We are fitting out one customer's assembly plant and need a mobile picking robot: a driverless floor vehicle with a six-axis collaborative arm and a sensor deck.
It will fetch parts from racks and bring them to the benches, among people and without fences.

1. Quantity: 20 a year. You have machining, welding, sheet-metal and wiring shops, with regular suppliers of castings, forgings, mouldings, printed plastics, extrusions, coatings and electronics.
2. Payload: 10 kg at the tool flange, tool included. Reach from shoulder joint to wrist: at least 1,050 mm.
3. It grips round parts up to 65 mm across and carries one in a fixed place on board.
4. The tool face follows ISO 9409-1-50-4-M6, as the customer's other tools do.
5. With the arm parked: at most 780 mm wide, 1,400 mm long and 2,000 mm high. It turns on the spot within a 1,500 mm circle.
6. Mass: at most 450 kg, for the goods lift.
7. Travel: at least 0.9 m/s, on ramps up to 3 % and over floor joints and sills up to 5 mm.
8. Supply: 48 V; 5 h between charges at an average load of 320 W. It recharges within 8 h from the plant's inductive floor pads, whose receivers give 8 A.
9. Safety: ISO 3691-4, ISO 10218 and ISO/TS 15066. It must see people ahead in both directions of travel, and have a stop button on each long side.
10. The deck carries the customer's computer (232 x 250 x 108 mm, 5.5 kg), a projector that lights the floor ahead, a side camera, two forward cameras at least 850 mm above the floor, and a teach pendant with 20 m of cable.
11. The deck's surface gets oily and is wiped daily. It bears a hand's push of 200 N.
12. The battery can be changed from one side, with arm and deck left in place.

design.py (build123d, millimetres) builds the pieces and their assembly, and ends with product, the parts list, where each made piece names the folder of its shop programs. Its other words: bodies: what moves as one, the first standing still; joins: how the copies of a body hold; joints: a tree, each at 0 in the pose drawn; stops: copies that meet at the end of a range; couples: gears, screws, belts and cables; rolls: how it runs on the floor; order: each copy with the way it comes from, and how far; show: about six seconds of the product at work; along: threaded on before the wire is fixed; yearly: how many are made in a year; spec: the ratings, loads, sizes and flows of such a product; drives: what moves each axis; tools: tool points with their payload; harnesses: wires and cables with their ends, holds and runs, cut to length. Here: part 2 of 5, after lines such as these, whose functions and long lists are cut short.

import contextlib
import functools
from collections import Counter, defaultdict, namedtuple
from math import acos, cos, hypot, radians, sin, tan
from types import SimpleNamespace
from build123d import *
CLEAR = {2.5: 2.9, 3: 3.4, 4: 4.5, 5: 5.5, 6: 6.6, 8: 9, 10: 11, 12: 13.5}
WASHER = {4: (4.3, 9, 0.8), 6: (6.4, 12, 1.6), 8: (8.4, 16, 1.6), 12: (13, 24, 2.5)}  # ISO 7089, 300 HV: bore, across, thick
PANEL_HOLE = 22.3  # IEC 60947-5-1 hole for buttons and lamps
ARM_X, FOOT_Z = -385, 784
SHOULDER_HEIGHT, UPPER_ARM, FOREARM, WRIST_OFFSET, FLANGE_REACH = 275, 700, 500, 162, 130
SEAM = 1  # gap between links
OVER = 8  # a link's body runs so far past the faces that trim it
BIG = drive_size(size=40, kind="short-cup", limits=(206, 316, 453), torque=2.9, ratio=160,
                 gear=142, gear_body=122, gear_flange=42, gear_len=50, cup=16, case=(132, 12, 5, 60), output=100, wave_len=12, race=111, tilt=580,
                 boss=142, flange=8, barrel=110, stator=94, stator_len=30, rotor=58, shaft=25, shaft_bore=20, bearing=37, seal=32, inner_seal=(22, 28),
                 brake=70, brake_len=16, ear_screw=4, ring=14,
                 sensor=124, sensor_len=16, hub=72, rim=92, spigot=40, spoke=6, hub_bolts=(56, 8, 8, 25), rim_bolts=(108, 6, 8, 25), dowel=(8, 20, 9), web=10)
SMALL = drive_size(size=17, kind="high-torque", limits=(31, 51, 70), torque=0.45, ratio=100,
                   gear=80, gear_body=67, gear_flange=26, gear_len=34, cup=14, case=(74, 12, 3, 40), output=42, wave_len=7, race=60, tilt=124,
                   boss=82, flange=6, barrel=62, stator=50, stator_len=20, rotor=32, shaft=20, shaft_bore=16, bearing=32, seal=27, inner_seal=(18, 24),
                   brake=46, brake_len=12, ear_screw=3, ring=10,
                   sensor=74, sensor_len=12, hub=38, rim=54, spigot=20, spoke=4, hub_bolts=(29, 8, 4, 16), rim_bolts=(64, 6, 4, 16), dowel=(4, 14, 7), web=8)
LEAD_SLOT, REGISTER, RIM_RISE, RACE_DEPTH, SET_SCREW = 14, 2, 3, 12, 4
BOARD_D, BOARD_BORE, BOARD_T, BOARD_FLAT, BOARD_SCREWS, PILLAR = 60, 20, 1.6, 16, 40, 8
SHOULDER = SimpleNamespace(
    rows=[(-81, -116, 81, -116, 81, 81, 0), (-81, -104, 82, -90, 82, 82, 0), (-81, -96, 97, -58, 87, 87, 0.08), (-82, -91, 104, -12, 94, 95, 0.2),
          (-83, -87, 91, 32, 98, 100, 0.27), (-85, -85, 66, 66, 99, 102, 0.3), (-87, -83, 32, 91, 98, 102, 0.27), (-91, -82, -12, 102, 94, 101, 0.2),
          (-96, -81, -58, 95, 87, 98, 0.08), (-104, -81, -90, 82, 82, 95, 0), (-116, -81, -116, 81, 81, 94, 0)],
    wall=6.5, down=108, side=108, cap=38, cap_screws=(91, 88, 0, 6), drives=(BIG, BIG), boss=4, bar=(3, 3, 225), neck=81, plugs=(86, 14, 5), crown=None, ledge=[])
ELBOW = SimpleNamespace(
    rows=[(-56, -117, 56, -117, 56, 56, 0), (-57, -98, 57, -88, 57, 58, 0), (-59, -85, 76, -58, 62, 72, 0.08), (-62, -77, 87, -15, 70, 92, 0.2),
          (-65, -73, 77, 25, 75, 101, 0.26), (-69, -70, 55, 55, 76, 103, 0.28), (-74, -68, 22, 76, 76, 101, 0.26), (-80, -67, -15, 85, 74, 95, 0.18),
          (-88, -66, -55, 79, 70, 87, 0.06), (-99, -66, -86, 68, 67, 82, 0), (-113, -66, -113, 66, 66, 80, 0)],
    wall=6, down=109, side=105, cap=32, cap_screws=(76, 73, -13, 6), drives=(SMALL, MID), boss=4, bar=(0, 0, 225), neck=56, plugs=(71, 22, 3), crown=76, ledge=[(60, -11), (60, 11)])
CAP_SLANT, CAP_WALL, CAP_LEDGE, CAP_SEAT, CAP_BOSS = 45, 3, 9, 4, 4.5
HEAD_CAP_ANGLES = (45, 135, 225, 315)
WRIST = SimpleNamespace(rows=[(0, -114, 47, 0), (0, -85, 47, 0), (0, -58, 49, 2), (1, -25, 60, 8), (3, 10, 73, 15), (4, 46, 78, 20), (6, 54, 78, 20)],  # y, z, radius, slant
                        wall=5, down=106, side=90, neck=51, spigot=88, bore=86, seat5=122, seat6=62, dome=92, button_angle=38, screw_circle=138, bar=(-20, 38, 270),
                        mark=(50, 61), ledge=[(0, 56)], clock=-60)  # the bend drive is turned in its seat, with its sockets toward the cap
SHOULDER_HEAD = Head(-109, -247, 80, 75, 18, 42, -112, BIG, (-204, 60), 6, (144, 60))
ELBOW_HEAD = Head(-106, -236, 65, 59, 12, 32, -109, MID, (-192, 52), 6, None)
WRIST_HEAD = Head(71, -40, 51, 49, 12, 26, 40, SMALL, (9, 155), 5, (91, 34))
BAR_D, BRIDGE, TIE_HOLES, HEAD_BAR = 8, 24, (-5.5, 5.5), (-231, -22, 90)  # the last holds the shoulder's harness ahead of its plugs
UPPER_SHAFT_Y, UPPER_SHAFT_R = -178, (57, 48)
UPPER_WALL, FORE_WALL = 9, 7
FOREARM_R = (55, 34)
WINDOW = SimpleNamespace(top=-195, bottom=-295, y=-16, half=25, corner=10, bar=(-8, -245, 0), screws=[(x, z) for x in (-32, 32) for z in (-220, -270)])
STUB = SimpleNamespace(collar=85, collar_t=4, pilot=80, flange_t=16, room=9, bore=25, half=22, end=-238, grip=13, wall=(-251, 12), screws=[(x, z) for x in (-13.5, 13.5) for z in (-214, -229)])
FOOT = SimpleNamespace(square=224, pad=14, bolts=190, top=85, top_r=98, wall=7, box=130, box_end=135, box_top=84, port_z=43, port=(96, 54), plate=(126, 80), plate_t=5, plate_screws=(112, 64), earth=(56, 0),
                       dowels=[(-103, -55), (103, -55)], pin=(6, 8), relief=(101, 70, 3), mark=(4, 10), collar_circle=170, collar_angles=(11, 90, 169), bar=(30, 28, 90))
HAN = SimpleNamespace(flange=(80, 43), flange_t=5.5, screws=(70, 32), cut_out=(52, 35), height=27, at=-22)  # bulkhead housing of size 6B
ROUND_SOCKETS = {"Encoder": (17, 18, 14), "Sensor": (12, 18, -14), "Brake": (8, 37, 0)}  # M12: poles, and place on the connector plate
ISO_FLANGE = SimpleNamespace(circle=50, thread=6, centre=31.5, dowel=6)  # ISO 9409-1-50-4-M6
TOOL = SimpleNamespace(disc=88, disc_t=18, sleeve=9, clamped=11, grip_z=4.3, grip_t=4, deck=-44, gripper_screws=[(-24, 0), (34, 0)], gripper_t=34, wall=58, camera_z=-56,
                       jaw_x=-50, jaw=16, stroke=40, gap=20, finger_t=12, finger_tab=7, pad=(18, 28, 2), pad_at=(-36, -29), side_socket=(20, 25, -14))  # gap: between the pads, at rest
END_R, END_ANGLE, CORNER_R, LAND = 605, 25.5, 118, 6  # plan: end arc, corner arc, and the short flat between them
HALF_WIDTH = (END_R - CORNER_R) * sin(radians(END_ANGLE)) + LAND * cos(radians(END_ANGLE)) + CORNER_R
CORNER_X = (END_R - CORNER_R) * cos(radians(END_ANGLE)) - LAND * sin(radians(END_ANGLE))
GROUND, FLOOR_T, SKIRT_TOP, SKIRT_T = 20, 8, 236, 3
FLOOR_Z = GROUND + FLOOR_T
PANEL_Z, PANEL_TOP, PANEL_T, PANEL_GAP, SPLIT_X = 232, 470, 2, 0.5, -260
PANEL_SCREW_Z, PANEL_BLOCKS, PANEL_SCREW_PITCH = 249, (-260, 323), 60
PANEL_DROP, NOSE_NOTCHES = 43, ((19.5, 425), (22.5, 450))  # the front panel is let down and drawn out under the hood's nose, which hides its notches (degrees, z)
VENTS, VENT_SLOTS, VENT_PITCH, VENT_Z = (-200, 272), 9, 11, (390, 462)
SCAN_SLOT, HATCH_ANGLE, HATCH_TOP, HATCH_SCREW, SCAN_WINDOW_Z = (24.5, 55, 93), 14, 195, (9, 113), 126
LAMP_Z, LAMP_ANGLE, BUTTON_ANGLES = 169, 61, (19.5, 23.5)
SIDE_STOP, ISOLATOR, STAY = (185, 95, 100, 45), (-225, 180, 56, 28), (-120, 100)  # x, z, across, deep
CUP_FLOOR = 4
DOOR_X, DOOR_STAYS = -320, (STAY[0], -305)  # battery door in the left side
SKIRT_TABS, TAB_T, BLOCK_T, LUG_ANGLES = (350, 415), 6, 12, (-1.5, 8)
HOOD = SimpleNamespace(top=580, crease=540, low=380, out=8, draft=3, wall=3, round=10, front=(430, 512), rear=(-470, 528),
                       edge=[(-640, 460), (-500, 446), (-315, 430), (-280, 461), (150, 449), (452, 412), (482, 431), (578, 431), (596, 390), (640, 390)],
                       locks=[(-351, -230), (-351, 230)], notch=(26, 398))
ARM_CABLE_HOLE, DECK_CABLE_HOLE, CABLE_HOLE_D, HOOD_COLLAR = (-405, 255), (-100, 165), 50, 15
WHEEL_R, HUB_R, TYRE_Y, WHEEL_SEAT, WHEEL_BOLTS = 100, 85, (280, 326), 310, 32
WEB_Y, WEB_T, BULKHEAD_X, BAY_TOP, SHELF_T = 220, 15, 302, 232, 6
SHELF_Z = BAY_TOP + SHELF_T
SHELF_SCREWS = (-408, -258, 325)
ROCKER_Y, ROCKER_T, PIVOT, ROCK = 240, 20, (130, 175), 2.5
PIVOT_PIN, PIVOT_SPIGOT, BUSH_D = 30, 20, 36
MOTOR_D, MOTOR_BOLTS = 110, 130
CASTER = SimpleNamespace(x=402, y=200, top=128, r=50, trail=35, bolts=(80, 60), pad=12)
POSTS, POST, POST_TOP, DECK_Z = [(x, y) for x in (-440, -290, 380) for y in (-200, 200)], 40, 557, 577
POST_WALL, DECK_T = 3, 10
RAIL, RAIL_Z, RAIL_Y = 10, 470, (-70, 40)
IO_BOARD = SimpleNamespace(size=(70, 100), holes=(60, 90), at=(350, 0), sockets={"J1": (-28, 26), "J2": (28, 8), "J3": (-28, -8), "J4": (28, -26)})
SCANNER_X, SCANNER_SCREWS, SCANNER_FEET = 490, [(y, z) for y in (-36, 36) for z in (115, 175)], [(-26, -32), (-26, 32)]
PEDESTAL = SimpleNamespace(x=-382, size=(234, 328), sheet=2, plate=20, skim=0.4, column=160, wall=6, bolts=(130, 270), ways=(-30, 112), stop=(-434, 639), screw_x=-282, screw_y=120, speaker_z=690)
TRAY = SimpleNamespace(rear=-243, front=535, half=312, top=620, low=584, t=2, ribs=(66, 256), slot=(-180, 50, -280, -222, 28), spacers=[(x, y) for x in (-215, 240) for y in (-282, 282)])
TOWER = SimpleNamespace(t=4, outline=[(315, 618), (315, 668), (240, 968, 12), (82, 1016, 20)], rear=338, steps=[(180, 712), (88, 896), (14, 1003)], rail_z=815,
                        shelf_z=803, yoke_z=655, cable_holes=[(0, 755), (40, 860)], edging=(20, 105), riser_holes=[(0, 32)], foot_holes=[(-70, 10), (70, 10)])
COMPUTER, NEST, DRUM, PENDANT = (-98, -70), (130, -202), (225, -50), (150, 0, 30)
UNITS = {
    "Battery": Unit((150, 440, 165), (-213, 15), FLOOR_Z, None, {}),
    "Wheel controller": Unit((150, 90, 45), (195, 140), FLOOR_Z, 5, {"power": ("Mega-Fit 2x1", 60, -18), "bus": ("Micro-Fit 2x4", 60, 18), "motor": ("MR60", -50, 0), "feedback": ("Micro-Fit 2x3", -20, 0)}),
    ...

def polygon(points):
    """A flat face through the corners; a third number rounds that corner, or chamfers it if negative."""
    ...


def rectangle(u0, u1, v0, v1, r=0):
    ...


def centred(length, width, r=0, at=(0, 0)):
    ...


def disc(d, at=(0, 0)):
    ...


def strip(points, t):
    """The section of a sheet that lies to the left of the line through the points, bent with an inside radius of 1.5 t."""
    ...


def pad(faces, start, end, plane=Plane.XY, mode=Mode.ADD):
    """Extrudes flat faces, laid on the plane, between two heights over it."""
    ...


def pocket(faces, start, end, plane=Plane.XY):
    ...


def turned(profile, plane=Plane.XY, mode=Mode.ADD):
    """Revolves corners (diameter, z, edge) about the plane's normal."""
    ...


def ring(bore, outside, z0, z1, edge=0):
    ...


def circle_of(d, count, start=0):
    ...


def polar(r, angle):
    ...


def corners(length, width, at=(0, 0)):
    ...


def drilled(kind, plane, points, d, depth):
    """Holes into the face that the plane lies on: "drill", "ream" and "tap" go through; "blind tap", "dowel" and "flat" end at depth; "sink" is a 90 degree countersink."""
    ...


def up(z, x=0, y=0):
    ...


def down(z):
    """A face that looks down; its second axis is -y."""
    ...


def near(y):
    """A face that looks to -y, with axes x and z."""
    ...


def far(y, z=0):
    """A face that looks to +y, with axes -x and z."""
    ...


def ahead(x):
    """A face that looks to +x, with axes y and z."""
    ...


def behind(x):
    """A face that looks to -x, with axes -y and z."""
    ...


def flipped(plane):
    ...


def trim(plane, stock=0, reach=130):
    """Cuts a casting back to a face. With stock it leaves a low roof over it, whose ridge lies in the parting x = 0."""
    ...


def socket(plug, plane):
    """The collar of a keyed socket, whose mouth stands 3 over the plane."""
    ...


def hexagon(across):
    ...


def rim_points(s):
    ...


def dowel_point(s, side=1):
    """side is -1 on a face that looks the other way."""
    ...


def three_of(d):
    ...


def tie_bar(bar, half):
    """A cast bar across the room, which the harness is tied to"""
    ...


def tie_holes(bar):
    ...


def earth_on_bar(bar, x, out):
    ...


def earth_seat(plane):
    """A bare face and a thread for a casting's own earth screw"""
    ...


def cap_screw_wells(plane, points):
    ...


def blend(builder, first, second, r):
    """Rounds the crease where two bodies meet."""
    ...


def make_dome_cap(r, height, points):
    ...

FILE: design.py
def make_cap_device():
    with BuildPart() as p:
        turned([(0, -20), (14, -20), (14, -10), (16, -10), (16, 0), (20, 0), (20, 2, -1), (14, 2), (14, 1.4), (13, 1.4), (13, 3, 1), (0, 3)])
        pocket(centred(6.2, 4.9), -20, -15.2)  # JST PH 2
    return p.part


# A link's head lies at z; way is +1 if the link's shaft leaves it upward.
UPPER_HEADS, FORE_HEAD = ((SHOULDER_HEAD, 0, 1), (ELBOW_HEAD, UPPER_ARM, -1)), (WRIST_HEAD, -FOREARM, 1)


def head_axis(y, z):
    return Plane((0, y, z), (1, 0, 0), (0, -1, 0))


def head_cap_plane(h, z, way, past=0):
    return Plane((0, h.cap - past, z), (0, -sin(radians(h.slant)), way * cos(radians(h.slant))), (0, -cos(radians(h.slant)), -way * sin(radians(h.slant))))


def head_cap_points(h):
    return [polar(h.cap_r - 9, a) for a in HEAD_CAP_ANGLES]


def head_bar(h, z, way, along=BRIDGE / 2):
    return h.bar[0], z + way * (h.bar[1] + along), 180


def head_web(h, z, way):
    """The face that the torque sensor bears on; its normal points into the web."""
    return head_axis(h.seat - h.drive.face, z)


def head_barrel(h, z, way, wall=0, past=OVER):
    grow = (h.seam_r - h.cap_r) * past / (h.seam - h.cap)
    mouth, cap = Plane((0, h.seam + past, z), (0, 0, -way), (0, -1, 0)), head_cap_plane(h, z, way, past)
    return Solid.make_loft([Wire.make_circle(h.seam_r + grow - wall, mouth), Wire.make_circle(h.cap_r - grow - wall, Plane(cap.origin, -cap.x_dir, cap.z_dir))], ruled=True)


def sensor_web(plane, s, outside):
    """Takes the ring that a torque sensor is bolted to out of a room."""
    turned(ring(s.rim, outside, -REGISTER, s.web + 1), plane, Mode.SUBTRACT)


def sensor_seat(plane, s, blind=False):
    """The register, the bolt holes and the dowel's F7 hole for a torque sensor."""
    turned([(0, 0), (s.sensor, 0), (s.sensor, 0.5 - REGISTER), (s.sensor + 1, -REGISTER), (0, -REGISTER)], plane, Mode.SUBTRACT)
    drilled("drill", flipped(plane), rim_points(s), CLEAR[s.rim_bolts[2]], s.web + 1)
    drilled("dowel" if blind else "ream", flipped(plane), [dowel_point(s, -1)], s.dowel[0] + 0.02, s.web + 1)


def washer_seats(plane, s, depth=1):
    drilled("flat", plane.offset(s.web + depth), rim_points(s), WASHER[s.rim_bolts[2]][1] + 1.5, depth)


def link_body(shaft, heads, r, stock):
    with BuildPart() as p:
        add(shaft)
        for h, z, way in heads:
            barrel = head_barrel(h, z, way)
            add(barrel)
            blend(p, shaft, barrel, r)
        for h, z, way in heads:
            trim(flipped(head_axis(h.seam, z)), stock, h.seam_r + 5)
            trim(head_cap_plane(h, z, way), stock, h.seam_r + 5)
    return p.part


def head_room(h, z, way):
    with BuildPart() as p:
        add(head_barrel(h, z, way, h.wall, 40))
        if h.bore:  # a land with stock for it
            turned(ring(h.bore[0] - 3.2, 2 * h.seam_r + 10, -41, h.bore[1] + 3), head_axis(h.seam, z), Mode.SUBTRACT)
    return p.part


def link_room(shaft, heads):
    with BuildPart() as p:
        add(shaft)
        for h, z, way in heads:
            cap = head_cap_plane(h, z, way)
            add(head_room(h, z, way))
            trim(flipped(head_axis(h.seam + 30, z)), 2, h.seam_r + 5)
            trim(cap.offset(30), 2, h.seam_r + 15)
            sensor_web(head_web(h, z, way), h.drive, 2 * h.seam_r - 6)
            pocket([Rot(0, 0, a) * rectangle(h.cap_r - 15, h.cap_r + 12, -6, 6, 5.5) for a in HEAD_CAP_ANGLES], -CAP_LEDGE, 2, cap)  # lugs for the cap's screws
            bars = [head_bar(h, z, way, along) for along in (0, BRIDGE)]
            for bar in bars:
                tie_bar(bar, h.seam_r)
            pocket(disc(BAR_D - 1, (0, h.bar[0])), *sorted(bar[1] for bar in bars))  # the tie goes round this bridge between them
    return p.part


def head_holes(h, z, way):
    web, s = head_web(h, z, way), h.drive
    sensor_seat(web, s)
    if h.bore:
        d, deep = h.bore
        turned([(0, 0), (d + 1, 0), (d, 0.5), (d, deep), (0, deep)], head_axis(h.seam, z), Mode.SUBTRACT)
    washer_seats(web, s)
    drilled("tap", head_cap_plane(h, z, way), head_cap_points(h), 4, CAP_LEDGE + 0.5)


UPPER_EARTH = Plane(head_web(*UPPER_HEADS[0]).location * Pos(*polar(BIG.rim_bolts[0] / 2, 30), BIG.web))
FORE_EARTH = Plane(near(WINDOW.y).location * Pos(17, WINDOW.bar[1]))


def upper_shaft(wall=0):
    return Solid.make_cone(UPPER_SHAFT_R[0] - wall, UPPER_SHAFT_R[1] - wall, UPPER_ARM, Plane((0, UPPER_SHAFT_Y, 0), (0, 1, 0), (0, 0, 1)))


def upper_arm_body(stock=0):
    return link_body(upper_shaft(), UPPER_HEADS, 11, stock)


def upper_arm_room():
    with BuildPart() as p:
        add(link_room(upper_shaft(UPPER_WALL), UPPER_HEADS))
        tie_bar(HEAD_BAR, SHOULDER_HEAD.seam_r)
    return p.part


def make_upper_arm():
    with BuildPart() as p:
        add(upper_arm_body())
        add(upper_arm_room(), mode=Mode.SUBTRACT)
        for head in UPPER_HEADS:
            head_holes(*head)
        tie_holes(HEAD_BAR)
        earth_seat(UPPER_EARTH)
    return p.part


FOREARM_TOP = -ELBOW.down - SEAM
STUB_Z = -ELBOW.down - ELBOW.boss - SMALL.face
STUB_WEB = Plane(down(STUB_Z).location * Rot(0, 0, -30))  # turned so that only one screw lies in line with the tongue


def fore_shaft(wall=0, past=OVER):
    length = FOREARM + FOREARM_TOP
    top = FOREARM_R[0] + (FOREARM_R[0] - FOREARM_R[1]) * past / length
    return Solid.make_cone(FOREARM_R[1] - wall, top - wall, length + past, Plane((0, 0, -FOREARM), (1, 0, 0) if wall else (0, 1, 0), (0, 0, 1)))


def forearm_body(stock=0):
    with BuildPart() as p:
        add(link_body(fore_shaft(), [FORE_HEAD], 9, stock))
        trim(up(FOREARM_TOP), stock, 60)
    return p.part


def forearm_room():
    with BuildPart() as p:
        add(link_room(fore_shaft(FORE_WALL, 40), [FORE_HEAD]))
        trim(up(FOREARM_TOP + 30), 2, 60)
        turned(ring(STUB.pilot - 4, 2 * FOREARM_R[0], STUB.collar_t - 2, STUB.flange_t), down(STUB_Z), Mode.SUBTRACT)  # ring for the stub's flange
        pocket(rectangle(-60, 60, WINDOW.y - 2, WINDOW.y + STUB.wall[1]), STUB.wall[0], WINDOW.top - 12)  # cross wall for its tongue
        pocket([rectangle(side * WINDOW.half, side * 60, WINDOW.y - 2, WINDOW.y + CAP_LEDGE) for side in (-1, 1)], WINDOW.bottom - 3, WINDOW.top - 12)  # ledges for the cover's screws
    return p.part


def window(less=0):
    """The service opening, seen from the side."""
    return rectangle(-80, WINDOW.y, WINDOW.bottom + less, WINDOW.top - less, WINDOW.corner)


def make_forearm():
    with BuildPart() as p:
        add(forearm_body())
        add(forearm_room(), mode=Mode.SUBTRACT)
        pocket(window(), -70, 70, ahead(0))
        head_holes(*FORE_HEAD)
        turned([(0, 0), (STUB.collar + 1, 0), (STUB.collar + 1, STUB.collar_t), (STUB.pilot, STUB.collar_t, -0.5), (STUB.pilot, STUB.flange_t + 1), (0, STUB.flange_t + 1)], down(STUB_Z), Mode.SUBTRACT)
        drilled("tap", near(WINDOW.y), WINDOW.screws, 4, STUB.wall[1] + 0.5)
        drilled("tap", near(WINDOW.y), STUB.screws, 6, STUB.wall[1] + 0.5)
        drilled("drill", near(WINDOW.y), [(x, WINDOW.bar[1]) for x in TIE_HOLES], 4, STUB.wall[1] + 0.5)
        drilled("tap", FORE_EARTH, [(0, 0)], 3, STUB.wall[1] + 0.5)
    return p.part


def forearm_stub_profile():
    t, z, pilot = STUB, STUB_Z, STUB.pilot - 0.03
    return [(t.bore, t.end), (t.pilot - 1, t.end, -1), (t.pilot - 1, z - t.flange_t), (pilot, z - t.flange_t + 1), (pilot, z - t.collar_t), (t.collar, z - t.collar_t), (t.collar, z + REGISTER, -0.5),
            (SMALL.sensor, z + REGISTER, -0.5), (SMALL.sensor, z), (SMALL.rim - 2, z), (SMALL.rim - 2, z - t.room, -3), (t.bore, z - t.room, -1)]


def make_forearm_stub():
    t, under = STUB, STUB_Z - STUB.flange_t
    with BuildPart() as p:
        turned(forearm_stub_profile())
        pocket((centred(t.collar, t.collar) - rectangle(-t.half, t.half, -t.collar, WINDOW.y)).faces()[0], t.end, under)
        pocket(polygon([(WINDOW.y, t.end), (WINDOW.y - 1, t.end), (WINDOW.y, t.end + 1)]), -t.half, t.half, ahead(0))  # lead-in
        sensor_seat(STUB_WEB, SMALL, blind=True)
        washer_seats(STUB_WEB, SMALL, t.flange_t - SMALL.web)
        drilled("flat", down(t.end), [(0, SMALL.rim_bolts[0] / 2)], WASHER[4][1] + 1.5, under - t.end)  # way for the screw behind the tongue
        drilled("flat", near(-t.pilot / 2), t.screws, WASHER[6][1] + 1, t.pilot / 2 + WINDOW.y - t.grip)
        drilled("drill", near(WINDOW.y - t.grip), t.screws, CLEAR[6], t.grip)
    return p.part


def make_forearm_cover():
    with BuildPart() as room:
        add(fore_shaft(CAP_WALL))
        pocket([centred(40, 14, 6.5, (x + 13 * x / abs(x), z)) for x, z in WINDOW.screws], -1, 60, near(WINDOW.y))
    with BuildPart() as p:
        add(fore_shaft())
        pad(window(0.6), -70, 70, ahead(0), Mode.INTERSECT)
        add(room.part, mode=Mode.SUBTRACT)
        cap_screw_wells(near(WINDOW.y), WINDOW.screws)
    return p.part


def make_head_cap(h):
    return make_dome_cap(h.cap_r - 0.5, h.dome, head_cap_points(h))


FOOT_WEB = down(SHOULDER_HEIGHT - SHOULDER.down - SHOULDER.boss - BIG.face)
FOOT_PORT, FOOT_EARTH = far(FOOT.box_end, FOOT.port_z), earth_on_bar(FOOT.bar, 30, (0, 0, -1))
HAN_PLACE = Pos(HAN.at, 0) * Rot(0, 0, 90)
PLATE_SCREWS = [*corners(*FOOT.plate_screws), FOOT.earth]
COLLAR_POINTS = [polar(FOOT.collar_circle / 2, a) for a in FOOT.collar_angles]


def tapered(lower, z0, upper, z1):
    return Solid.make_loft([(up(z0) * lower).outer_wire(), (up(z1) * upper).outer_wire()], ruled=True)


def foot_body(stock=0):
    f, top = FOOT, FOOT_WEB.origin.Z + REGISTER
    with BuildPart() as p:
        turned([(0, 5), (2 * f.top_r + 76, 5), (2 * f.top_r + 6, f.top, 5), (0, f.top)])
        add(tapered(centred(f.square - 2, f.square - 2), 4, centred(2 * f.top_r - 2, 2 * f.top_r - 2), f.top + 1), mode=Mode.INTERSECT)
        for x, y in corners(f.bolts, f.bolts):
            turned([(0, 0), (36, 0), (46, f.top + 1), (0, f.top + 1)], up(0, x, y), Mode.SUBTRACT)
        add(tapered(centred(f.square + stock / 15, f.square + stock / 15, 16), -stock, centred(f.square - 1, f.square - 1, 16), f.pad + 1))
        add(tapered(rectangle(-f.box / 2 - 2 - stock / 41, f.box / 2 + 2 + stock / 41, 60, f.box_end + 2 * stock), -stock, rectangle(-f.box / 2, f.box / 2, 60, f.box_end + stock), f.box_top))
        turned([(0, f.top - 1), (BIG.sensor + 14, f.top - 1), (BIG.sensor + 12, top), (0, top)])
    return p.part


def foot_room():
    f, ceiling, bore = FOOT, FOOT_WEB.origin.Z - BIG.web - 1, 2 * (FOOT.top_r - FOOT.wall)
    with BuildPart() as p:
        turned([(0, -25), (bore + 10, -25), (bore + 12, -2), (bore, ceiling, 6), (BIG.rim + 1, ceiling), (BIG.rim - 1, ceiling + 35), (0, ceiling + 35)])
        pad(centred(f.port[0] + 4, f.port[1] + 4, 6, (0, f.port_z)), 40, f.box_end - 10, far(0))
        tie_bar(FOOT.bar, 100)
    return p.part


def foot_port():
    return centred(*FOOT.port, 8.5)


def sole_reliefs():
    x, wide, _ = FOOT.relief
    return [rectangle(side * x, side * (x + 30), -wide / 2, wide / 2, 8.5) for side in (-1, 1)]


def make_arm_foot():
    f = FOOT
    with BuildPart() as p:
        add(foot_body())
        add(foot_room(), mode=Mode.SUBTRACT)
        sensor_seat(FOOT_WEB, BIG)
        washer_seats(FOOT_WEB, BIG)
        drilled("flat", up(f.pad + 1), corners(f.bolts, f.bolts), 26, 1)
        drilled("drill", down(0), corners(f.bolts, f.bolts), CLEAR[12], f.pad + 1)
        drilled("dowel", down(0), [(x, -y) for x, y in f.dowels], f.pin[1], 9)
        drilled("blind tap", up(f.top), COLLAR_POINTS + [(-x, -y) for x, y in COLLAR_POINTS], 4, 10)
        pocket(sole_reliefs(), 0, f.relief[2])
        pocket(rectangle(-f.mark[0] / 2, f.mark[0] / 2, -f.top_r - 12, 2.5 - f.top_r, f.mark[0] / 2), f.top - f.mark[1], f.top)  # zero mark
        pocket(foot_port(), -11, 0, FOOT_PORT)
        drilled("blind tap", FOOT_PORT, PLATE_SCREWS, 4, 9)
        tie_holes(f.bar)
        earth_seat(FOOT_EARTH)
    return p.part


def make_foot_collar():
    z0, z1 = FOOT.top, SHOULDER_HEIGHT - SHOULDER.down - 2
    with BuildPart() as room:
        turned([(0, z0), (184, z0), (150, z1 - 25, 80), (150, z1), (0, z1)])
        pocket([Rot(0, 0, a) * rectangle(75.5, 110, -8, 8, 3) for a in FOOT.collar_angles], z0, z1)
    with BuildPart() as p:
        turned([(0, z0), (190, z0), (156, z1 - 24, 77), (156, z1), (0, z1)])
        add(room.part, mode=Mode.SUBTRACT)
        pocket(rectangle(-100, 100, -100, 0.3), z0, z1)
        pocket(disc(4, (5.5, z1 - 7)), -100, 100, ahead(0))
        cap_screw_wells(up(z0), COLLAR_POINTS)
    return p.part


def make_connector_plate():
    with BuildPart() as p:
        pad(centred(*FOOT.plate, 5), 0, FOOT.plate_t)
        pocket([HAN_PLACE * centred(*HAN.cut_out, 3), *(disc(16.2, at) for _, *at in ROUND_SOCKETS.values()), *(disc(CLEAR[4], q) for q in PLATE_SCREWS)], 0, FOOT.plate_t)
        drilled("tap", Plane(HAN_PLACE).offset(FOOT.plate_t), corners(*HAN.screws), 4, FOOT.plate_t)
    return p.part


def make_base_socket():
    with BuildPart() as p:
        pad(centred(*HAN.flange, 4), 0, HAN.flange_t)
        pad(centred(60, HAN.flange[1], 4), HAN.flange_t, HAN.height)
        pad(centred(44, 34, 3), -FOOT.plate_t, 0)  # insert with crimp contacts
        pad([centred(30, 4, at=(0, y)) for y in (-23, 23)], 12, HAN.height)  # locking levers
        pocket([disc(CLEAR[4], q) for q in corners(*HAN.screws)], 0, HAN.flange_t)
        pocket(centred(48, 32, 3), HAN.height - 12, HAN.height)
    return p.part


def make_base_plug():
    with BuildPart() as p:
        add(tapered(centred(60, HAN.flange[1], 4), 0, centred(44, 36, 8), 40))
        pad(centred(48, 32, 3), -12, 0)
        pad(hexagon(29), 40, 48)
        turned([(0, 48), (27, 48), (27, 60, 1), (0, 60)])
        pad(centred(10, 38, 2), 51, 59)  # cable clamp
        pad([disc(6, (y, 55)) for y in (-15, 15)], -8, 8, ahead(0))
    return p.part


def make_round_socket():
    """An M12 socket that goes through the plate from behind; z = 0 is the plate's back."""
    with BuildPart() as p:
        turned([(0, -12), (13, -12), (13, -3), (19, -3), (19, 0), (16, 0), (16, 12, -0.5), (12, 12), (12, 2.5), (8, 2.5), (8, 11), (0, 11)])
    return p.part


# ---------------------------------------------------------------- tool
FLANGE_T = FLANGE_REACH - WRIST.seat6 - SMALL.face
TOOL_BOLTS, TOOL_DOWEL = circle_of(ISO_FLANGE.circle, 4, 45), (0, ISO_FLANGE.circle / 2)


def tool_flange_profile():
    top = FLANGE_REACH - WRIST.down - SEAM
    return [(ISO_FLANGE.centre, 0, -0.5), (88, 0, -2), (88, top, -0.5), (SMALL.sensor, top, -0.5), (SMALL.sensor, FLANGE_T), (SMALL.rim - 1, FLANGE_T), (SMALL.rim - 1, 11), (ISO_FLANGE.centre, 11, -2)]


def make_tool_flange():
    with BuildPart() as p:
        turned(tool_flange_profile())
        drilled("flat", down(0), rim_points(SMALL), 8, FLANGE_T - SMALL.web)
        drilled("drill", down(FLANGE_T - SMALL.web), rim_points(SMALL), CLEAR[4], SMALL.web)
        drilled("tap", down(0), TOOL_BOLTS, ISO_FLANGE.thread, FLANGE_T)
        drilled("ream", down(0), [(TOOL_DOWEL[0], -TOOL_DOWEL[1])], ISO_FLANGE.dowel, FLANGE_T)
        drilled("ream", down(0), [dowel_point(SMALL)], SMALL.dowel[0] + 0.02, FLANGE_T)
    return p.part


TOOL_CAMERA_SCREWS = [(-12, TOOL.camera_z - 6), (12, TOOL.camera_z - 6)]


def make_tool_carrier():
    t = TOOL
    with BuildPart() as p:
        turned([(0, t.deck), (34, t.deck), (34, -t.disc_t, 1.5), (t.disc, -t.disc_t, 2), (t.disc, 0), (ISO_FLANGE.centre - 0.3, 0), (ISO_FLANGE.centre - 0.3, 4, -0.8), (0, 4)])
        pad(rectangle(-46, t.wall - 1, -28, 28, 4), t.deck, t.deck + 9)
        pad(rectangle(-22, 22, t.camera_z - 20, t.deck + 12, 3), t.wall - 6, t.wall, ahead(0))
        pocket([disc(20), *(disc(t.sleeve + 0.1, q) for q in TOOL_BOLTS)], t.deck, 4)
        pocket([disc(13, q) for q in TOOL_BOLTS], t.deck, -t.clamped)
        pocket(disc(ISO_FLANGE.dowel + 0.2, TOOL_DOWEL), -8, 0)
        pocket([disc(5, q) for q in t.gripper_screws], t.deck, t.deck + 9)
        pocket([disc(CLEAR[4], q) for q in TOOL_CAMERA_SCREWS], t.wall - 6, t.wall, ahead(0))
    return p.part


def make_gripper_body():
    t, middle, reach = TOOL, -TOOL.gripper_t / 2, TOOL.stroke + TOOL.jaw
    with BuildPart() as p:
        pad(rectangle(-25, 25, -t.gripper_t, 0, 3), t.jaw_x, 42, ahead(0))
        pad(rectangle(-reach - 3, reach + 3, -t.gripper_t, 0, 3), t.jaw_x, t.jaw_x + 20, ahead(0))  # rail
        pocket(centred(2 * reach, 19, at=(0, middle)), t.jaw_x, t.jaw_x + 3, ahead(0))
        pocket(centred(2 * reach, 26, at=(0, middle)), t.jaw_x + 3, t.jaw_x + 8, ahead(0))
        pocket([disc(CLEAR[4], q) for q in t.gripper_screws], -t.gripper_t, 0)
        for face in (Plane.XY, Plane(t.side_socket, (1, 0, 0), (0, 1, 0))):
            pocket(centred(6.6, 4.6), -3.3, 0, face)  # JST GH 4
    return p.part


JAW_SCREWS = [(0, -5), (0, 5)]


def make_gripper_jaw():
    with BuildPart() as p:
        pad(centred(TOOL.jaw, 18.9), -5, 3.05, ahead(0))
        pad(centred(TOOL.jaw, 25.9), 3.05, 7.95, ahead(0))
        drilled("tap", behind(-5), JAW_SCREWS, 4, 8)
    return p.part


def make_gripper_finger():
    with BuildPart() as p:
        pad(polygon([(0, -10), (0, 22, 2), (-46, 22, 6), (-46, -44, 2), (-26, -44, 2), (-26, 11, 3), (-TOOL.finger_tab, 11, 2), (-TOOL.finger_tab, -10)]), -TOOL.finger_t / 2, TOOL.finger_t / 2, near(0))
        drilled("drill", ahead(0), JAW_SCREWS, CLEAR[4], TOOL.finger_tab)
        drilled("drill", behind(-46), JAW_SCREWS, CLEAR[4], 20)  # way for the driver
    return p.part


def make_finger_pad():
    with BuildPart() as p:
        pad(centred(*TOOL.pad[:2], 2), 0, TOOL.pad[2])
    return p.part


def make_tool_camera():
    with BuildPart() as p:
        pad(centred(50, 46, 5), 0, 62, ahead(0))
        turned([(0, -28), (20, -28), (20, -30), (26, -30), (26, -22), (0, -22)], up(0, 34))
        drilled("tap", behind(0), [(y, z - TOOL.camera_z) for y, z in TOOL_CAMERA_SCREWS], 4, 8)
    return p.part


# ---------------------------------------------------------------- vehicle skin
def plan(out=0, land=LAND):
    """The body's outline from above, so far outside the skirt."""
    centre = Vector(CORNER_X, HALF_WIDTH - CORNER_R)
    r, angle = (END_R, END_ANGLE) if land else (centre.length + CORNER_R, Vector(1, 0).get_angle(centre))
    edges = []
    for i in (1, -1):
        edges.append(Edge.make_three_point_arc(*((i * x, y) for x, y in (polar(r + out, a) for a in (-angle, 0, angle)))))
        edges.append(Edge.make_line((-CORNER_X, i * (HALF_WIDTH + out)), (CORNER_X, i * (HALF_WIDTH + out))))
        for j in (1, -1):
            arc = [(i * q.X, j * q.Y) for q in (Vector(polar(r + out, angle)), *(centre + Vector(polar(CORNER_R + out, a)) for a in (angle, 60, 90)))]
            edges += [Edge.make_three_point_arc(*arc[1:])] + ([Edge.make_line(*arc[:2])] if land else [])
    face = Face(Wire(edges))
    return face if face.normal_at().Z > 0 else -face


def band(out, t, x0, x1):
    return ((plan(out) - plan(out - t)) & rectangle(x0, x1, -400, 400)).faces()[0]


def arc_band(r, t, a0, a1):
    """A curved strip about the turning centre."""
    outer, inner = ([polar(q, a) for a in (a0, (a0 + a1) / 2, a1)] for q in (r, r - t))
    return Face(Wire([Edge.make_three_point_arc(*outer), Edge.make_line(outer[2], inner[2]), Edge.make_three_point_arc(*inner[::-1]), Edge.make_line(inner[0], outer[0])]))


def on_end(angle, z, out=0):
    """A place on the front end's skin."""
    return Plane((*polar(END_R + out, angle), z), (*polar(1, angle + 90), 0), (*polar(1, angle), 0))


def on_corner(side):
    x, y = polar(CORNER_R, LAMP_ANGLE)
    return Plane((CORNER_X + x, side * (HALF_WIDTH - CORNER_R + y), LAMP_Z), (*polar(1, side * LAMP_ANGLE + 90), 0), (x, side * y, 0))


def on_side(side, x, z, out=0):
    return Plane((x, side * (HALF_WIDTH + out), z), (-side, 0, 0), (0, side, 0))


BUTTON_PLACES = [on_end(a, LAMP_Z) for a in (-BUTTON_ANGLES[1], -BUTTON_ANGLES[0], *BUTTON_ANGLES)]


def cup_screws(d):
    return circle_of(d + 20, 2, 25)


def wheel_opening():
    return disc(2 * HUB_R + 16, (0, WHEEL_R))


def skirt_half():
    pad(band(0, SKIRT_T, 0.25, 700), GROUND, SKIRT_TOP)
    pocket(wheel_opening(), -400, 400, near(0))
    pocket(arc_band(END_R + 5, 15, -SCAN_SLOT[0], SCAN_SLOT[0]), *SCAN_SLOT[1:])
    pocket(arc_band(END_R + 5, 15, -HATCH_ANGLE, HATCH_ANGLE), SCAN_SLOT[2], HATCH_TOP)
    for place in (*BUTTON_PLACES, on_corner(-1), on_corner(1)):
        pocket(disc(PANEL_HOLE), -10, 5, place)


def make_front_skirt():
    with BuildPart() as p:
        skirt_half()
        for side in (-1, 1):
            pocket([disc(SIDE_STOP[2]), *(disc(4.5, q) for q in cup_screws(SIDE_STOP[2]))], -SKIRT_T, 0, on_side(side, *SIDE_STOP[:2]))
    return p.part


def make_rear_skirt():
    """Drawn like the front one, and turned about when it is fitted."""
    with BuildPart() as p:
        skirt_half()
        pocket(disc(ISOLATOR[2]), -SKIRT_T, 0, on_side(1, -ISOLATOR[0], ISOLATOR[1]))
        pocket(rectangle(-3.3, 3.3, -38, 5, 3.3), -SKIRT_T, 0, on_side(1, -STAY[0], STAY[1]))
        pocket(rectangle(0, 1 - DOOR_X, -400, 0), GROUND, SKIRT_TOP)
    return p.part


def make_battery_door():  # its top edge tucks in behind the panels
    with BuildPart() as p:
        pad(rectangle(DOOR_X, -0.75, GROUND, SKIRT_TOP, 2), 0, SKIRT_T)
        pocket([wheel_opening(), *(disc(CLEAR[6], (x, STAY[1])) for x in DOOR_STAYS)], 0, SKIRT_T)
    return p.part


def make_skirt_tab():
    with BuildPart() as p:
        pad(polygon([(-20, 0), (-20, -36, 5), (20, -36, 5), (20, 0)]), 0, TAB_T)
        pocket(disc(CLEAR[8], (0, -22)), 0, TAB_T)
    return p.part


def make_skirt_stay():
    with BuildPart() as p:
        pad(polygon([(-15, FLOOR_Z - STAY[1]), (15, FLOOR_Z - STAY[1]), (15, 14, 5), (-15, 14, 5)]), -FLOOR_T, 0)
        drilled("tap", Plane.XY, [(0, 0)], 6, FLOOR_T)
    return p.part


def make_scanner_hatch():
    with BuildPart() as p:
        pad(arc_band(END_R, SKIRT_T, 0.1 - HATCH_ANGLE, HATCH_ANGLE - 0.1), SCAN_SLOT[2], HATCH_TOP - 1)
        pocket(centred(30, 30, 3), -10, 5, on_end(0, SCAN_WINDOW_Z))
        for side in (-1, 1):
            pocket(disc(CLEAR[6]), -10, 5, on_end(side * HATCH_SCREW[0], HATCH_SCREW[1]))
    return p.part


def make_hatch_lug():
    with BuildPart() as p:
        pad(arc_band(END_R - SKIRT_T, TAB_T, *LUG_ANGLES), -12, 12)
        drilled("tap", on_end(0, 0, -SKIRT_T), [(0, 0)], 6, 6.5)
    return p.part


PANEL_SCREWS = [x + k * PANEL_SCREW_PITCH / 2 for x in PANEL_BLOCKS for k in (-1, 1)]


def make_front_panel():
    slots = [rectangle(x - 2.5, x + 2.5, *VENT_Z, 2.5) for middle in VENTS for x in (middle + VENT_PITCH * (k - VENT_SLOTS // 2) for k in range(VENT_SLOTS))]
    with BuildPart() as p:
        pad(band(PANEL_GAP + PANEL_T, PANEL_T, SPLIT_X + 1, 700), PANEL_Z, PANEL_TOP)
        pocket(slots + [disc(7, (x, PANEL_SCREW_Z)) for x in PANEL_SCREWS[1:]], -400, 400, near(0))
        for angle, z in NOSE_NOTCHES:
            pocket(arc_band(END_R + 8, 15, -angle, angle), z, PANEL_TOP)
    return p.part


def make_rear_panel():
    with BuildPart() as p:
        pad(band(PANEL_GAP + PANEL_T, PANEL_T, -700, SPLIT_X - 1), PANEL_Z, PANEL_TOP)
        pocket(disc(7, (PANEL_SCREWS[0], PANEL_SCREW_Z)), -400, 400, near(0))
    return p.part


def hood_body(out=0, low=HOOD.low):
    """The hood as one solid, with every crease rounded; out is negative for its inside."""
    h, r = HOOD, HOOD.round
    with BuildPart() as core:
        crease = up(h.crease - 0.3 * r) * plan(h.out - r, 0)
        extrude(crease, amount=h.top - h.crease - 0.7 * r, taper=38)
        base = low - 30
        extrude(up(base) * plan(h.out - r + (h.crease - 0.3 * r - base) * tan(radians(h.draft)), 0), amount=h.crease - 0.3 * r - base, taper=h.draft)
        for (x, z), end in ((h.front, END_R + h.out), (h.rear, -END_R - h.out)):
            normal = Vector(h.top - z, 0, end - x) * (1 if end > 0 else -1)
            split(bisect_by=Plane((x, 0, h.top), z_dir=normal).offset(-r), keep=Keep.BOTTOM)
        offset(amount=r + out, kind=Kind.ARC)
        split(bisect_by=up(low), keep=Keep.TOP)
    return core.part


def hood_edge():
    """What is trimmed off below the hood's edge, seen from the side."""
    return polygon([HOOD.edge[0], *((x, z, 20) for x, z in HOOD.edge[1:-1]), HOOD.edge[-1], (HOOD.edge[-1][0], 300), (HOOD.edge[0][0], 300)])


@functools.cache
def hood_shell():
    with BuildPart() as p:
        add(hood_body())
        add(hood_body(-HOOD.wall, HOOD.low - 5), mode=Mode.SUBTRACT)
        pocket(hood_edge(), -400, 400, near(0))
    return p.part


def front_hood_holes():
    return [disc(CABLE_HOLE_D, DECK_CABLE_HOLE), disc(CABLE_HOLE_D, DRUM)]


def nose_notch():
    return centred(50, HOOD.notch[0], at=(END_R + 15, 0))


def make_hood_collar():
    """It stands up round a cable hole, so that what is spilt on the hood runs past"""
    with BuildPart() as p:
        turned(ring(CABLE_HOLE_D - 3.2, CABLE_HOLE_D - 0.2, -HOOD.wall - 2, HOOD_COLLAR))
        turned(ring(CABLE_HOLE_D - 1, CABLE_HOLE_D + 10, 0, 1.5))
    return p.part


def rear_hood_holes():
    half = PEDESTAL.size[1] / 2 + 1
    slot = rectangle(ARM_CABLE_HOLE[0], SPLIT_X + 15, ARM_CABLE_HOLE[1] - 9, ARM_CABLE_HOLE[1] + 13, 7.2)  # the hood slides off past the arm cable
    return [disc(CABLE_HOLE_D, ARM_CABLE_HOLE), slot, rectangle(PEDESTAL.x - PEDESTAL.size[0] / 2 - 1, SPLIT_X + 15, -half, half, 7.2)]


def make_front_hood():
    with BuildPart() as p:
        add(hood_shell())
        split(bisect_by=ahead(SPLIT_X + 1), keep=Keep.TOP)
        pocket(front_hood_holes(), HOOD.crease, HOOD.top + 1)
        pocket(nose_notch(), HOOD.low, HOOD.notch[1])
        drilled("drill", up(HOOD.top), TRAY.spacers, 15, HOOD.wall)
    return p.part


def make_rear_hood():
    with BuildPart() as p:
        add(hood_shell())
        split(bisect_by=ahead(SPLIT_X - 1), keep=Keep.BOTTOM)
        pocket(rear_hood_holes(), HOOD.crease, HOOD.top + 1)
        drilled("drill", up(HOOD.top), HOOD.locks, CLEAR[8], HOOD.wall)
    return p.part

def make_cup(d, deep, screws):
    """The recess round a switch in the skirt."""
    with BuildPart() as p:
        turned([(PANEL_HOLE, -deep - CUP_FLOOR), (d + 2, -deep - CUP_FLOOR, -2), (d + 6, -10), (d + 32, -10), (d + 32, 0), (d, 0), (d - 4, -deep, -2), (PANEL_HOLE, -deep)])
        if screws:
            pocket([disc(3.3, q) for q in cup_screws(d)], -10, 0)
            pocket([rectangle(-d, d, k * (d / 2 + 6), k * d) for k in (-1, 1)], -10, 0)
        else:
            pocket(rectangle(-1.7, 1.7, 0, 13.2), -deep - CUP_FLOOR, -deep)  # notch for the key of a switch that is turned
    return p.part


def make_stop_cup():
    return make_cup(*SIDE_STOP[2:], True)


def make_isolator_cup():
    return make_cup(*ISOLATOR[2:], False)


def make_panel_device(head):
    """A lamp, button or switch for a 22.3 hole; head is its outline in front of the panel. The contact blocks that clip on behind the nut are a plain barrel"""
    with BuildPart() as p:
        turned([(0, -30), (20, -30), (20, -14), (22, -14), (22, 0), *head])
    return p.part


def make_corner_lamp():
    return make_panel_device([(36, 0), (36, 3), (33, 3), (30, 12, 6), (0, 13)])


def make_button():
    return make_panel_device([(30, 0), (30, 3, -1), (22, 3), (22, 2), (20, 2), (20, 3.5, 1), (0, 3.5)])


def make_stop_button():
    return make_panel_device([(32, 0), (32, 16), (28, 16), (28, 22), (38, 24), (36, 46, 5), (0, 47)])


def make_isolator():
    with BuildPart() as p:
        add(make_panel_device([(36, 0), (36, 8, 2), (0, 8)]))
        pad(centred(40, 9, 3), 8, 24)
        pad(rectangle(-1.4, 1.4, 0, 12.8), -3, 0)
    return p.part


def make_panel_nut(thread, across, high):
    with BuildPart() as p:
        pad(hexagon(across), -high, 0)
        pocket(disc(thread), -high, 0)
    return p.part


# ---------------------------------------------------------------- chassis and running gear
def unit_screws(u):
    return corners(u.size[0] + 18, u.size[1] - 24)[:: 1 if u.screw == 6 else 2]


def unit_places(name):
    u = UNITS[name]
    return [up(u.z, u.at[0], side * u.at[1]) for side in ((-1, 1) if name == "Wheel controller" else (1,))]


def unit_holes(z, t):
    for name, u in UNITS.items():
        for place in unit_places(name) if u.z == z and u.screw else ():
            drilled("tap", place, unit_screws(u), u.screw, t)


def both_ends(points):
    return [(k * x, k * y) for k in (1, -1) for x, y in points]


TAB_POINTS = [(x, side * (HALF_WIDTH - SKIRT_T - 22)) for x in SKIRT_TABS for side in (-1, 1)]
SHELF_POINTS = [(x, side * (WEB_Y + WEB_T / 2)) for x in SHELF_SCREWS for side in (-1, 1)]


def make_floor_plate():
    with BuildPart() as p:
        pad(plan(-SKIRT_T - 1, 0), GROUND, FLOOR_Z)
        pocket([disc(2 * (CASTER.r + CASTER.trail) + 20, q) for q in corners(2 * CASTER.x, 2 * CASTER.y)], GROUND, FLOOR_Z)
        pocket([rectangle(-86, 86, side * (ROCKER_Y - 3), side * 400, 8) for side in (-1, 1)], GROUND, FLOOR_Z)
        pocket(centred(*(v + 10 for v in CHARGING_COIL), 8, UNITS["Charging receiver"].at), GROUND, FLOOR_Z)
        unit_holes(FLOOR_Z, FLOOR_T)
        drilled("tap", up(FLOOR_Z), both_ends(TAB_POINTS), 8, FLOOR_T)
        drilled("tap", up(FLOOR_Z), both_ends([(SCANNER_X + x, y) for x, y in SCANNER_FEET]), 5, FLOOR_T)
    return p.part


def make_chassis_web():
    shelf = CASTER.top + CASTER.pad
    with BuildPart() as p:
        pad(polygon([(-BULKHEAD_X - 6, FLOOR_Z), (BULKHEAD_X + 6, FLOOR_Z), (BULKHEAD_X + 6, 165), (400, 200, 8), (400, BAY_TOP), (-455, BAY_TOP), (-455, shelf), (-BULKHEAD_X - 6, shelf, 12)]), 0, WEB_T)
        pocket(disc(MOTOR_D + 2 * hypot(PIVOT[0], PIVOT[1] - WHEEL_R) * radians(ROCK), (0, WHEEL_R)), 0, WEB_T)  # its rim stops the rocker
        drilled("ream", up(WEB_T), [PIVOT], PIVOT_SPIGOT, WEB_T)
        drilled("blind tap", far(BAY_TOP, WEB_T / 2), [(-x, 0) for x in SHELF_SCREWS], 6, 14)
    return p.part


BATTERY, CHARGING_COIL = UNITS["Battery"], (134, 74)
BATTERY_FACE, BATTERY_SCREWS = far(BATTERY.size[1] / 2, 145), corners(BATTERY.size[0] + 22, 74)
BATTERY_SOCKET, BATTERY_DATA = (Plane((x, BATTERY.size[1] / 2, 60), (1, 0, 0), (0, 1, 0)) for x in (-40, -8))


def make_battery_web():
    """The left web, through which the battery slides like a drawer."""
    (long, _, high), x = BATTERY.size, BATTERY.at[0]
    web = make_chassis_web()
    with BuildPart() as p:
        add(web)
        pocket(rectangle(x - long / 2 - 2, x + long / 2 + 2, 0, FLOOR_Z + high + 7, 8), 0, WEB_T)
        drilled("tap", up(WEB_T, x, FLOOR_Z + BATTERY_FACE.origin.Z), BATTERY_SCREWS, 6, WEB_T)
    return p.part


def make_battery():
    long, wide, high = BATTERY.size
    with BuildPart() as p:
        pad(centred(long, wide, 4), 0, high)
        pad(centred(long + 40, 94, 5), 0, 3, BATTERY_FACE)
        pad(centred(120, 12), 3, 40, BATTERY_FACE)  # handle
        pocket(centred(100, 12), 3, 30, BATTERY_FACE)
        pocket([disc(7, q) for q in BATTERY_SCREWS], 0, 3, BATTERY_FACE)
        socket("SB50", BATTERY_SOCKET)
        socket("Micro-Fit 2x4", BATTERY_DATA)
    return p.part


def make_bulkhead():
    with BuildPart() as p:
        pad(rectangle(-WEB_Y, WEB_Y, FLOOR_Z, BAY_TOP - 2, -10), 0, FLOOR_T)
        pocket(rectangle(-150, 150, 60, 195, 25), 0, FLOOR_T)  # the units on the floor come out through it
    return p.part


def make_caster_pad():
    with BuildPart() as p:
        pad(rectangle(-54, 54, -46, 70, 6), 0, CASTER.pad)
        drilled("tap", up(CASTER.pad), corners(*CASTER.bolts), 8, CASTER.pad)
    return p.part


def make_rocker():
    shelf = CASTER.top + CASTER.pad
    with BuildPart() as p:
        pad(polygon([(-78, 22, 78), (78, 22, 78), (78, shelf, 20), (415, shelf), (415, shelf + 32, 10), (PIVOT[0], 215, 60), (-78, 172, 70)]), 0, ROCKER_T)
        pocket([disc(MOTOR_D + 0.04, (0, WHEEL_R)), disc(BUSH_D, PIVOT)], 0, ROCKER_T)
        drilled("tap", up(ROCKER_T, 0, WHEEL_R), circle_of(MOTOR_BOLTS, 8, 22.5), 8, ROCKER_T)
    return p.part


END_PLAY = 0.4  # on each side of the rocker
BUSH_FLANGE = ROCKER_Y - WEB_Y - WEB_T - END_PLAY
PIN_JOURNAL = ROCKER_T + 2 * (BUSH_FLANGE + END_PLAY)


def rocker_bush_profile():
    return [(PIVOT_PIN, -9.5, -0.3), (BUSH_D + 0.08, -9.5, -0.6), (BUSH_D + 0.08, 0), (48, 0), (48, BUSH_FLANGE, -0.5), (PIVOT_PIN, BUSH_FLANGE, -0.6)]


def make_rocker_bush():
    with BuildPart() as p:
        turned(rocker_bush_profile())
    return p.part


def pivot_pin_profile():
    journal = PIVOT_PIN - 0.14  # the bushes close by 0.07 as they are pressed in
    return [(0, 1 - WEB_T), (PIVOT_SPIGOT - 0.04, 1 - WEB_T, -0.8), (PIVOT_SPIGOT - 0.04, 0), (journal, 0, -0.6), (journal, PIN_JOURNAL), (44, PIN_JOURNAL), (44, PIN_JOURNAL + 6, -1), (0, PIN_JOURNAL + 6)]


def make_pivot_pin():
    with BuildPart() as p:
        turned(pivot_pin_profile())
        drilled("blind tap", down(1 - WEB_T), [(0, 0)], 10, 24)
    return p.part


MOTOR_FACE = ROCKER_Y + ROCKER_T


def make_gearmotor():
    with BuildPart() as p:
        turned([(0, 30 - MOTOR_FACE), (70, 30 - MOTOR_FACE, -2), (70, -170), (96, -170, -2), (96, -80), (MOTOR_D, -80, -1), (MOTOR_D, 0), (146, 0), (146, 10, -1), (100, 10), (100, 38, -2), (60.1, 38), (60.1, 10), (70.1, 10),
                (70.1, -10), (0, -10)])
        pad(rectangle(-15, 15, 30, MOTOR_D / 2 - 4, 2), 40 - MOTOR_FACE, -170)  # terminal box
        pocket([disc(CLEAR[8], q) for q in circle_of(MOTOR_BOLTS, 8, 22.5)], 0, 10)
    return p.part


def make_gearmotor_output():
    top = WHEEL_SEAT - MOTOR_FACE
    with BuildPart() as p:
        turned([(0, -9.95), (70, -9.95), (70, 9.95), (60, 9.95), (60, top, -0.5), (15.96, top), (15.96, top + 14, -1), (0, top + 14)])
        drilled("tap", up(top), circle_of(WHEEL_BOLTS, 6), 6, 16)
    return p.part


HUB_FACE = HALF_WIDTH + 2 - WHEEL_SEAT


def wheel_hub_profile():
    inner = TYRE_Y[0] - WHEEL_SEAT
    return [(16, 0, -0.5), (150, 0, 4), (150, inner, -1), (2 * HUB_R, inner, -1), (2 * HUB_R, HUB_FACE, -2), (46, HUB_FACE, -0.5), (46, HUB_FACE - 7), (16, HUB_FACE - 7, -0.5)]


def make_wheel_hub():
    with BuildPart() as p:
        turned(wheel_hub_profile())
        drilled("drill", up(HUB_FACE - 7), circle_of(WHEEL_BOLTS, 6), CLEAR[6], HUB_FACE - 7)
    return p.part


def make_tyre():
    with BuildPart() as p:
        turned([(2 * HUB_R + 0.1, 0), (2 * WHEEL_R, 0, -3), (2 * WHEEL_R, TYRE_Y[1] - TYRE_Y[0], -3), (2 * HUB_R + 0.1, TYRE_Y[1] - TYRE_Y[0])])
    return p.part


def make_caster_plate():
    with BuildPart() as p:
        pad(centred(100, 80, 8), -5, 0)
        turned([(0, -24), (34, -24), (34, -19.1), (20, -19.1), (20, -13), (66, -13, -2), (66, -5), (0, -5)])
        pocket([disc(CLEAR[8], q) for q in corners(*CASTER.bolts)], -5, 0)
    return p.part


CASTER_AXLE = (-CASTER.trail, CASTER.r - CASTER.top)


def make_caster_fork():
    x, z = CASTER_AXLE
    with BuildPart() as p:
        turned(ring(20.1, 66, -19.05, -13.05))
        for y in (-22, 18):
            pad(polygon([(-24, -15), (x - 14, z - 14, 10), (x + 10, z - 14, 10), (24, -25), (24, -15)]), y, y + 4, near(0))
        pad(disc(12, CASTER_AXLE), -22, 22, near(0))
    return p.part


def make_caster_wheel():
    with BuildPart() as p:
        turned([(12.1, -17.9), (26, -17.9), (26, -16), (2 * CASTER.r, -16, -4), (2 * CASTER.r, 16, -4), (26, 16), (26, 17.9), (12.1, 17.9)])
    return p.part


def make_scanner_bracket():
    with BuildPart() as p:
        pad(strip([(-42, FLOOR_Z), (0, FLOOR_Z), (0, 190)], 3), -50, 50, near(0))
        pocket([disc(CLEAR[5], q) for q in SCANNER_FEET], FLOOR_Z, FLOOR_Z + 3)
        pocket([disc(CLEAR[5], q) for q in SCANNER_SCREWS], -3, 0, ahead(0))
    return p.part


SCANNER_PORTS = {"Micro-Fit 2x4": up(194, 25), "RJ45": up(194, 55)}


def make_scanner():
    with BuildPart() as p:
        pad(polygon([(0, -51), (106, -51, 22), (106, 51, 22), (0, 51)]), 96, 194)
        turned([(0, 44), (80, 44, 3), (80, 54), (74, 56), (94, 96), (0, 96)], up(0, 58))
        pad(centred(26, 26, 2, (0, SCAN_WINDOW_Z)), 106, 111, ahead(0))
        for port in SCANNER_PORTS.items():
            socket(*port)
        drilled("tap", behind(0), SCANNER_SCREWS, 5, 9)
    return p.part


SHELF_WAYS = {"battery": (-255, 295), "bay": (267, 0), "isolator": (-205, -258), "stop": (290, 280)}
# Cable openings that are lined with rubber: length, width, corner, the sheet's thickness
TRIMS = {"Bay trim": (44, 380, 12, SHELF_T), "Battery cable trim": (60, 40, 12, SHELF_T), "Shelf trim": (40, 40, 20, SHELF_T),
         "Tray trim": (CABLE_HOLE_D, CABLE_HOLE_D, CABLE_HOLE_D / 2, TRAY.t), "Tower trim": (30, 30, 15, TOWER.t)}
SHELF_TRIMS = [("Bay trim", SHELF_WAYS["bay"]), *(("Battery cable trim", SHELF_WAYS[name]) for name in ("isolator", "battery")),
               *(("Shelf trim", (SHELF_WAYS["stop"][0], side * SHELF_WAYS["stop"][1])) for side in (-1, 1))]


def opening(name, at=(0, 0), more=0):
    length, width, r, _ = TRIMS[name]
    return disc(length + 2 * more, at) if length == width == 2 * r else centred(length + 2 * more, width + 2 * more, r + more, at)


def make_trim(name):
    t = TRIMS[name][-1]
    with BuildPart() as p:
        pad(opening(name, more=3), 0, 1.5)
        pad(opening(name, more=-0.1), -t, 0)
        pocket(opening(name, more=-1.6), -t, 1.5)
    return p.part


def make_equipment_shelf():
    half = HALF_WIDTH - SKIRT_T - 1
    with BuildPart() as p:
        pad(polygon([(-465, -half, -15), (410, -half, 5), (410, half, 5), (-465, half, -15)]), BAY_TOP, SHELF_Z)
        pocket([opening(*lined) for lined in SHELF_TRIMS], BAY_TOP, SHELF_Z)
        pocket([disc(7, q) for q in SHELF_POINTS], BAY_TOP, SHELF_Z)
        pocket([disc(16, q) for q in both_ends(TAB_POINTS) if q[0] < SKIRT_TABS[1]], BAY_TOP, SHELF_Z)  # ways for the driver to the skirts' screws
        unit_holes(SHELF_Z, SHELF_T)
        drilled("tap", SHELF_EARTH, [(0, 0)], 5, SHELF_T)
        drilled("tap", up(SHELF_Z, *IO_BOARD.at), corners(*IO_BOARD.holes), 3, SHELF_T)
    return p.part


def make_panel_block():
    with BuildPart() as p:
        pad(polygon([(-45, SHELF_Z - PANEL_SCREW_Z), (45, SHELF_Z - PANEL_SCREW_Z), (45, 13, 4), (-45, 13, 4)]), -BLOCK_T, 0)
        drilled("tap", Plane.XY, [(k * PANEL_SCREW_PITCH / 2, 0) for k in (-1, 1)], 6, BLOCK_T)
    return p.part


def make_tube(side, wall, length):
    with BuildPart() as p:
        pad(centred(side, side, 2 * wall), 0, length)
        pocket(centred(side - 2 * wall, side - 2 * wall, wall), 0, length)
    return p.part


def make_post():
    return make_tube(POST, POST_WALL, POST_TOP - SHELF_Z)


def make_post_cap():
    with BuildPart() as p:
        pad(centred(POST, POST, 6), 0, DECK_T)
        drilled("tap", up(DECK_T), [(0, 0)], 10, DECK_T)
    return p.part


CROSS_RAIL, LONG_RAIL = POSTS[1][1] - POSTS[0][1] - POST, POSTS[4][0] - POSTS[2][0] - RAIL


def make_rail(length):
    with BuildPart() as p:
        pad(centred(RAIL, RAIL), 0, length)
    return p.part


PEDESTAL_BOLTS = corners(*PEDESTAL.bolts)
PEDESTAL_WAYS = [(PEDESTAL.ways[0], side * PEDESTAL.ways[1]) for side in (-1, 1)]
PEDESTAL_PLATE = [v - 2 * PEDESTAL.sheet for v in PEDESTAL.size]
FRONT_WAY = (PEDESTAL.column / 2 + 16, 0)


def make_deck_plate():
    rear, half, z0 = PEDESTAL.x - PEDESTAL_PLATE[0] / 2 + 2, PEDESTAL_PLATE[1] / 2 - 2, DECK_Z - DECK_T
    with BuildPart() as p:
        pad(polygon([(rear, -half, 5), (-464, -half, 3), (-464, -300, -50), (420, -300, 20), (420, 300, 20), (-464, 300, -50), (-464, half, 3), (rear, half, 5)]), z0, DECK_Z)
        pocket([rectangle(-170, 300, -215, 215, 40), disc(CABLE_HOLE_D + 20, *moved([ARM_CABLE_HOLE], (6, -6))), *(disc(CLEAR[10], q) for q in POSTS)], z0, DECK_Z)
        pocket([*(disc(CLEAR[10], q) for q in PEDESTAL_BOLTS), *(disc(36, q) for q in PEDESTAL_WAYS), disc(22, FRONT_WAY)], -DECK_T, 0, up(DECK_Z, PEDESTAL.x))
        drilled("sink", up(DECK_Z), POSTS, 22.4, 0)
        drilled("tap", up(DECK_Z), TRAY.spacers + HOOD.locks, 8, DECK_T)
    return p.part


def make_unit(name):
    u = UNITS[name]
    long, wide, high = u.size
    with BuildPart() as p:
        pad(centred(long, wide, 4), 0, high)
        pad(centred(long + 32, wide, 4), 0, 3)
        pocket([disc(CLEAR[u.screw], q) for q in unit_screws(u)], 0, 3)
        for plug, x, y in u.sockets.values():
            socket(plug, up(high, x, y))
        if name == "Arm controller":
            turned([(0, 0), (46, 0), (46, 14), (36, 14), (36, 2), (30, 2), (30, 13), (0, 13)], ARM_SOCKET)  # M40 socket
        if name == "Charging receiver":
            pad(centred(*CHARGING_COIL, 4), -FLOOR_T, 0)  # its coil looks through the floor plate
        if name == "Radio":
            pad(disc(10, (32, -15)), high, PANEL_TOP + 70 - u.z)  # aerial, up behind the plastic hood
        if name == "Inverter":
            drilled("tap", INVERTER_EARTH, [(0, 0)], 5, 10)
    return p.part


INVERTER_EARTH, SHELF_EARTH = up(UNITS["Inverter"].size[2], 125, -50), up(SHELF_Z, 195, -275)
ARM_SOCKET = Plane((-UNITS["Arm controller"].size[0] / 2, 100, 60), (0, -1, 0), (-1, 0, 0))


def joint_board_outline():
    return (disc(BOARD_D) - disc(BOARD_BORE) - rectangle(-BOARD_D, BOARD_D, BOARD_FLAT, BOARD_D)).faces()[0]


def make_joint_board():
    with BuildPart() as p:
        pad(joint_board_outline(), 0, BOARD_T)
        pocket([disc(3.2, q) for q in three_of(BOARD_SCREWS)], 0, BOARD_T)
    return p.part


def make_signal_board():
    with BuildPart() as p:
        pad(centred(*IO_BOARD.size, 3), 0, BOARD_T)
        pocket([disc(3.2, q) for q in corners(*IO_BOARD.holes)], 0, BOARD_T)
    return p.part


# ---------------------------------------------------------------- pedestal
COVER_SCREW_X = PEDESTAL.screw_x - PEDESTAL.x
TOP_PLATE_Z = FOOT_Z - PEDESTAL.plate + PEDESTAL.skim
COLUMN_LENGTH = TOP_PLATE_Z - DECK_Z - PEDESTAL.plate
EARTH_SCREW = (-85, 140)


def pedestal_plate():
    pad(centred(PEDESTAL_PLATE[0] - 1, PEDESTAL_PLATE[1] - 0.2, 5, (0.5, 0)), 0, PEDESTAL.plate)
    drilled("blind tap", ahead(PEDESTAL_PLATE[0] / 2), [(y, PEDESTAL.plate / 2) for y in (-PEDESTAL.screw_y, PEDESTAL.screw_y)], 5, 10)
    for side in (-1, 1):
        drilled("blind tap", Plane((COVER_SCREW_X, side * PEDESTAL_PLATE[1] / 2, PEDESTAL.plate / 2), z_dir=(0, side, 0)), [(0, 0)], 5, 10)


def make_pedestal_base():
    with BuildPart() as p:
        pedestal_plate()
        pocket([*(disc(36, q) for q in PEDESTAL_WAYS), disc(100), rectangle(FRONT_WAY[0] - 10, 140, -12, 12, 8)], 0, PEDESTAL.plate)
        drilled("tap", up(PEDESTAL.plate), PEDESTAL_BOLTS, 10, PEDESTAL.plate)
    return p.part


def make_pedestal_column():
    return make_tube(PEDESTAL.column, PEDESTAL.wall, COLUMN_LENGTH)


def make_pedestal_top():
    with BuildPart() as p:
        pedestal_plate()
        face = up(PEDESTAL.plate - PEDESTAL.skim, ARM_X - PEDESTAL.x)
        split(bisect_by=face, keep=Keep.BOTTOM)  # ground flat after welding
        drilled("tap", face, corners(FOOT.bolts, FOOT.bolts), 12, PEDESTAL.plate)
        drilled("ream", face, FOOT.dowels, FOOT.pin[0], PEDESTAL.plate)
        drilled("tap", face, [EARTH_SCREW], 5, PEDESTAL.plate)
    return p.part
